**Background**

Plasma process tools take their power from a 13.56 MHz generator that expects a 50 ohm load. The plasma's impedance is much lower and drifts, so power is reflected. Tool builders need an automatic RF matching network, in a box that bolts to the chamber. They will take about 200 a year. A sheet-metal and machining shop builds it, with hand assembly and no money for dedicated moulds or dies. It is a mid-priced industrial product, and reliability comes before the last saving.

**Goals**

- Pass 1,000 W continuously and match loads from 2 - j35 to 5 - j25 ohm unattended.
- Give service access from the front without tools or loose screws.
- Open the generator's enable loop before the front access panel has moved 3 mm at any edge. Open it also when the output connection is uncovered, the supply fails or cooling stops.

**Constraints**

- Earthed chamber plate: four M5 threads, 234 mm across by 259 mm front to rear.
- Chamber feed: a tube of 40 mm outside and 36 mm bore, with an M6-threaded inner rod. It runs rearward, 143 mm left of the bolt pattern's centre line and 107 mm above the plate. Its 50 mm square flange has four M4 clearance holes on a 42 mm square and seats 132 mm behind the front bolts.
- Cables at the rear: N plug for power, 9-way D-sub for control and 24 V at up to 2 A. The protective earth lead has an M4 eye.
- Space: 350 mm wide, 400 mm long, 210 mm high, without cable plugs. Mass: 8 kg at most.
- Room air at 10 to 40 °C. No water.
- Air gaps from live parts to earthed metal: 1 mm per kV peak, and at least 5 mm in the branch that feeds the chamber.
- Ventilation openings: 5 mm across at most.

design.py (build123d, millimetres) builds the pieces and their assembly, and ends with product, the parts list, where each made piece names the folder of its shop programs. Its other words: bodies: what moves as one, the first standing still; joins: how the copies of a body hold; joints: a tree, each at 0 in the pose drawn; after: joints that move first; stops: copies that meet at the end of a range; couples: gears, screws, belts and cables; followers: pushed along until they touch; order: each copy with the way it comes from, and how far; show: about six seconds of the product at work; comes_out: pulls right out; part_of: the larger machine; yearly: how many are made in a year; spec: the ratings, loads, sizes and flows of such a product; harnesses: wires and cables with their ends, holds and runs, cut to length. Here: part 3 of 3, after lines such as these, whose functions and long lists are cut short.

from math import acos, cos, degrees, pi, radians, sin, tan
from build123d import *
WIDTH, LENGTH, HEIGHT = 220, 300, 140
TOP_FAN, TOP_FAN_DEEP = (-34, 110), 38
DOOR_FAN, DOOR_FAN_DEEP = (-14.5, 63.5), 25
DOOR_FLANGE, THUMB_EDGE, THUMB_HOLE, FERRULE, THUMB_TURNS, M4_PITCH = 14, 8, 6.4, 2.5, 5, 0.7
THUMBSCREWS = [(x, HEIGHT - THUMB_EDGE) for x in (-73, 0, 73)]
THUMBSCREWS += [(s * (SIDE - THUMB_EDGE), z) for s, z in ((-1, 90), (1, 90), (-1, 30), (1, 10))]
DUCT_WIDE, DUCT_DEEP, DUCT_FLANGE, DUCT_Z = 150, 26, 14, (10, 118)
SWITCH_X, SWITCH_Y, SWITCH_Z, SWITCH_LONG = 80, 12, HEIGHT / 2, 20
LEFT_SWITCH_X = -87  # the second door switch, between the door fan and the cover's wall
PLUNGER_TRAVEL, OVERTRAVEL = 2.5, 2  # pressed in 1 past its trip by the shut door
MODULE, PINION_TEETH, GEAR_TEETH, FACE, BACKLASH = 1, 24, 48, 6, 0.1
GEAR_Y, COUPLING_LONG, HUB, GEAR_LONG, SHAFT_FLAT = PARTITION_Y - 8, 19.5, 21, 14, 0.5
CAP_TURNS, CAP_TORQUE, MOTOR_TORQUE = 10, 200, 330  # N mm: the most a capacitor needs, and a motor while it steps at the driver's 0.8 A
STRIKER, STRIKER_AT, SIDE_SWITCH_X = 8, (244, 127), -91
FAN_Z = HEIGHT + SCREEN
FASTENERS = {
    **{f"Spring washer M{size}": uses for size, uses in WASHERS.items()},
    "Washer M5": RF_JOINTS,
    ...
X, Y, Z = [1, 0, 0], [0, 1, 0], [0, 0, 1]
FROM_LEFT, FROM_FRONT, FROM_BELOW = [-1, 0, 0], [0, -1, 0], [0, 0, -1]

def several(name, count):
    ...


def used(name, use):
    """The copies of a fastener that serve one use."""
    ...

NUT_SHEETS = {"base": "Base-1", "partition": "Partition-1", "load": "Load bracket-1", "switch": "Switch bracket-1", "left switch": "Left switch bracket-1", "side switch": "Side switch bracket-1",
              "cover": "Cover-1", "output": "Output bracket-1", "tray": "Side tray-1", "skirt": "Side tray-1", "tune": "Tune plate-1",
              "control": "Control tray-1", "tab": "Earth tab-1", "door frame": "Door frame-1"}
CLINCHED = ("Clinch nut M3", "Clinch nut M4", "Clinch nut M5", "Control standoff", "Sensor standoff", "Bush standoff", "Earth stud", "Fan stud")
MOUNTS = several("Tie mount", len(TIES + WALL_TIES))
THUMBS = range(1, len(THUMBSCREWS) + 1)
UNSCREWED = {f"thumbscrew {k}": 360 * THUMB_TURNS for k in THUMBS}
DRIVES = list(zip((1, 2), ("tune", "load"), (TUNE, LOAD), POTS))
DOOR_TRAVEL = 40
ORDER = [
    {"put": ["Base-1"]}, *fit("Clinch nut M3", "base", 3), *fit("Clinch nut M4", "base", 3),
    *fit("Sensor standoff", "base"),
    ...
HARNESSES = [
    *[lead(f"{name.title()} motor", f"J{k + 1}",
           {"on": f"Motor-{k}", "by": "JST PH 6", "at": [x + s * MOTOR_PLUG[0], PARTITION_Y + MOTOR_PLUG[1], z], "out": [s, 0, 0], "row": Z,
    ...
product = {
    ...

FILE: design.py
    "bodies": {
        "frame": ["Base-1"],
        "door": ["Door-1", "Duct-1", "Label-1", "Screen-2", "Door fan-1", "Grille-1", "Fan shield-1", "RF gasket-1", *several("Ferrule", len(THUMBS)),
                 *[copy for name in ("Spacer", "Screw M3x6", "Duct screw", "Grille screw", "Fan nut") for copy in used(name, "door")]],
        **{f"thumbscrew {k}": [f"Thumbscrew-{k}"] for k in THUMBS},
        "plunger": ["Interlock plunger-1"],
        "side plunger": ["Interlock plunger-2"],
        "left plunger": ["Interlock plunger-3"],
        "top rotor": ["Top fan rotor-1", "Top fan spindle-1"],
        "door rotor": ["Door fan rotor-1", "Door fan spindle-1"],
        **{name: [f"Motor shaft-{k}", f"Coupling-{k}", f"Coupling disc-{k}", f"Coupling hub-{k}", f"{name.title()} shaft-1",
                  f"Set screw-{k}", f"Set screw-{k + 2}"] for k, name, _, _ in DRIVES},
        **{f"{name} position": [f"Potentiometer shaft-{k}", f"Position gear-{k}", f"Set screw-{k + 4}"] for k, name, _, _ in DRIVES},
    },
    "joins": [
        # Nuts, studs, standoffs and ferrules are self-clinching: the sheet flows into a knurl and an undercut that are not drawn
        *[[copy, NUT_SHEETS[use], "press"] for name in CLINCHED for use in FASTENERS[name] for copy in used(name, use)],
        *[[f"Ferrule-{k}", "Door-1", "press"] for k in THUMBS],
        *[[copy, "Base-1", "glue"] for copy in MOUNTS[:-2]],
        *[[copy, "Partition-1", "glue"] for copy in MOUNTS[-2:]],
        ["Door frame-1", "Cover-1", "weld"],  # TIG from the front with 5356 wire, dressed flush
        ["Label-1", "Duct-1", "glue"],
        ["RF gasket-1", "Door-1", "glue"],
        ["Input contact-1", "Input rod-1", "press"],
        ["Current transformer-1", "Sensor board-1", "solder"],  # its two leads are soldered and its ring is bonded
        ["Screening can-1", "Sensor board-1", "solder"],
        ["Control socket-1", "Control board-1", "solder"],
    ],
    "joints": [
        # The door has no guide: a hand draws it this far, unplugs its fan and takes it away
        {"name": "door", "type": "slide", "on": "frame", "moves": "door", "at": [0, 0, HEIGHT / 2], "axis": FROM_FRONT,
         "range": [0, DOOR_TRAVEL], "after": UNSCREWED, "comes_out": True},
        *[{"name": name, "type": "screw", "on": "frame", "moves": name, "at": [x, 0, z], "axis": FROM_FRONT, "pitch": M4_PITCH,
           "range": [0, turn], "comes_out": True}
          for (name, turn), (x, z) in zip(UNSCREWED.items(), THUMBSCREWS)],
        {"name": "interlock", "type": "slide", "on": "frame", "moves": "plunger", "at": [SWITCH_X, SWITCH_Y, SWITCH_Z], "axis": FROM_FRONT,
         "range": [-OVERTRAVEL, PLUNGER_TRAVEL]},
        {"name": "left interlock", "type": "slide", "on": "frame", "moves": "left plunger", "at": [LEFT_SWITCH_X, SWITCH_Y, SWITCH_Z], "axis": FROM_FRONT,
         "range": [-OVERTRAVEL, PLUNGER_TRAVEL]},
        {"name": "side interlock", "type": "slide", "on": "frame", "moves": "side plunger", "at": [SIDE_SWITCH_X, *STRIKER_AT], "axis": FROM_LEFT,
         "range": [-OVERTRAVEL, PLUNGER_TRAVEL]},
        {"name": "top fan", "type": "hinge", "on": "frame", "moves": "top rotor", "at": [*TOP_FAN, FAN_Z], "axis": Z},
        {"name": "door fan", "type": "hinge", "on": "door", "moves": "door rotor", "at": [DOOR_FAN[0], 0, DOOR_FAN[1]], "axis": Y},
        # The end stops are inside the capacitors, and the motors' holding torque keeps the setting
        *[{"name": name, "type": "hinge", "on": "frame", "moves": name, "at": [x, GEAR_Y, z], "axis": Y, "range": [-180 * CAP_TURNS, 180 * CAP_TURNS]}
          for _, name, (x, z), _ in DRIVES],
        # The potentiometers are not endless: the gears take them through the middle five of their ten turns
        *[{"name": f"{name} position", "type": "hinge", "on": "frame", "moves": f"{name} position", "at": [x, GEAR_Y, z], "axis": Y}
          for _, name, _, (x, z) in DRIVES],
    ],
    "stops": [{"joint": "door", "at": 0, "between": ["Door-1", "Cover-1"]}],
    "couples": [{"follows": f"{name} position", "drive": name, "ratio": -PINION_TEETH / GEAR_TEETH, "between": [f"Position gear-{k}", f"Coupling-{k}"]}
                for k, name, _, _ in DRIVES],
    "followers": [{"joint": "interlock", "between": ["Interlock plunger-1", "Door-1"], "toward": 1},
                  {"joint": "left interlock", "between": ["Interlock plunger-3", "Door-1"], "toward": 1},
                  {"joint": "side interlock", "between": ["Interlock plunger-2", "Striker-1"], "toward": 1}],
    "harnesses": HARNESSES,
    "order": ORDER,
    "show": [
        {"move": {"top fan": 1080, "door fan": 1080, "tune": 1800, "load": -1080}, "seconds": 2.4, "steady": True},
        {"move": {"top fan": 1800, "door fan": 1800, "tune": 720, "load": 360}, "seconds": 1.6, "steady": True},
        {"move": UNSCREWED, "seconds": 1},
        {"move": {"door": THUMB_TURNS * M4_PITCH}, "seconds": 1},
    ],
    "spec": {
        "mates": [["Input socket-1", "N jack"], ["Output stud-1", "M6"], ["Earth stud-1", "M4"], ["Control socket-1", "D-sub 9"]],
        "volts": 24, "watts": 1000, "range_c": [10, 40], "rpm": 2800, "grams": 6300,  # the watts are RF passed through; the 24 V supply gives 25 W
        "hot": {"Coil-1": 100},  # 57 W of loss at 22 A, in air at 40 C
        "flows": [{"of": "air", "bar": 0.0007, "in": [TOP_FAN[0] + 40, TOP_FAN[1], FAN_Z + TOP_FAN_DEEP - 1],
                   "out": [DOOR_FAN[0], -DUCT_DEEP + 8, DUCT_Z[1] - 3]}],
        "work": [{"drive": name, "by": "motor", "out": name, "travel": 360 * CAP_TURNS, "newtons": CAP_TORQUE, "rated": MOTOR_TORQUE}
                 for _, name, _, _ in DRIVES],
    },
}
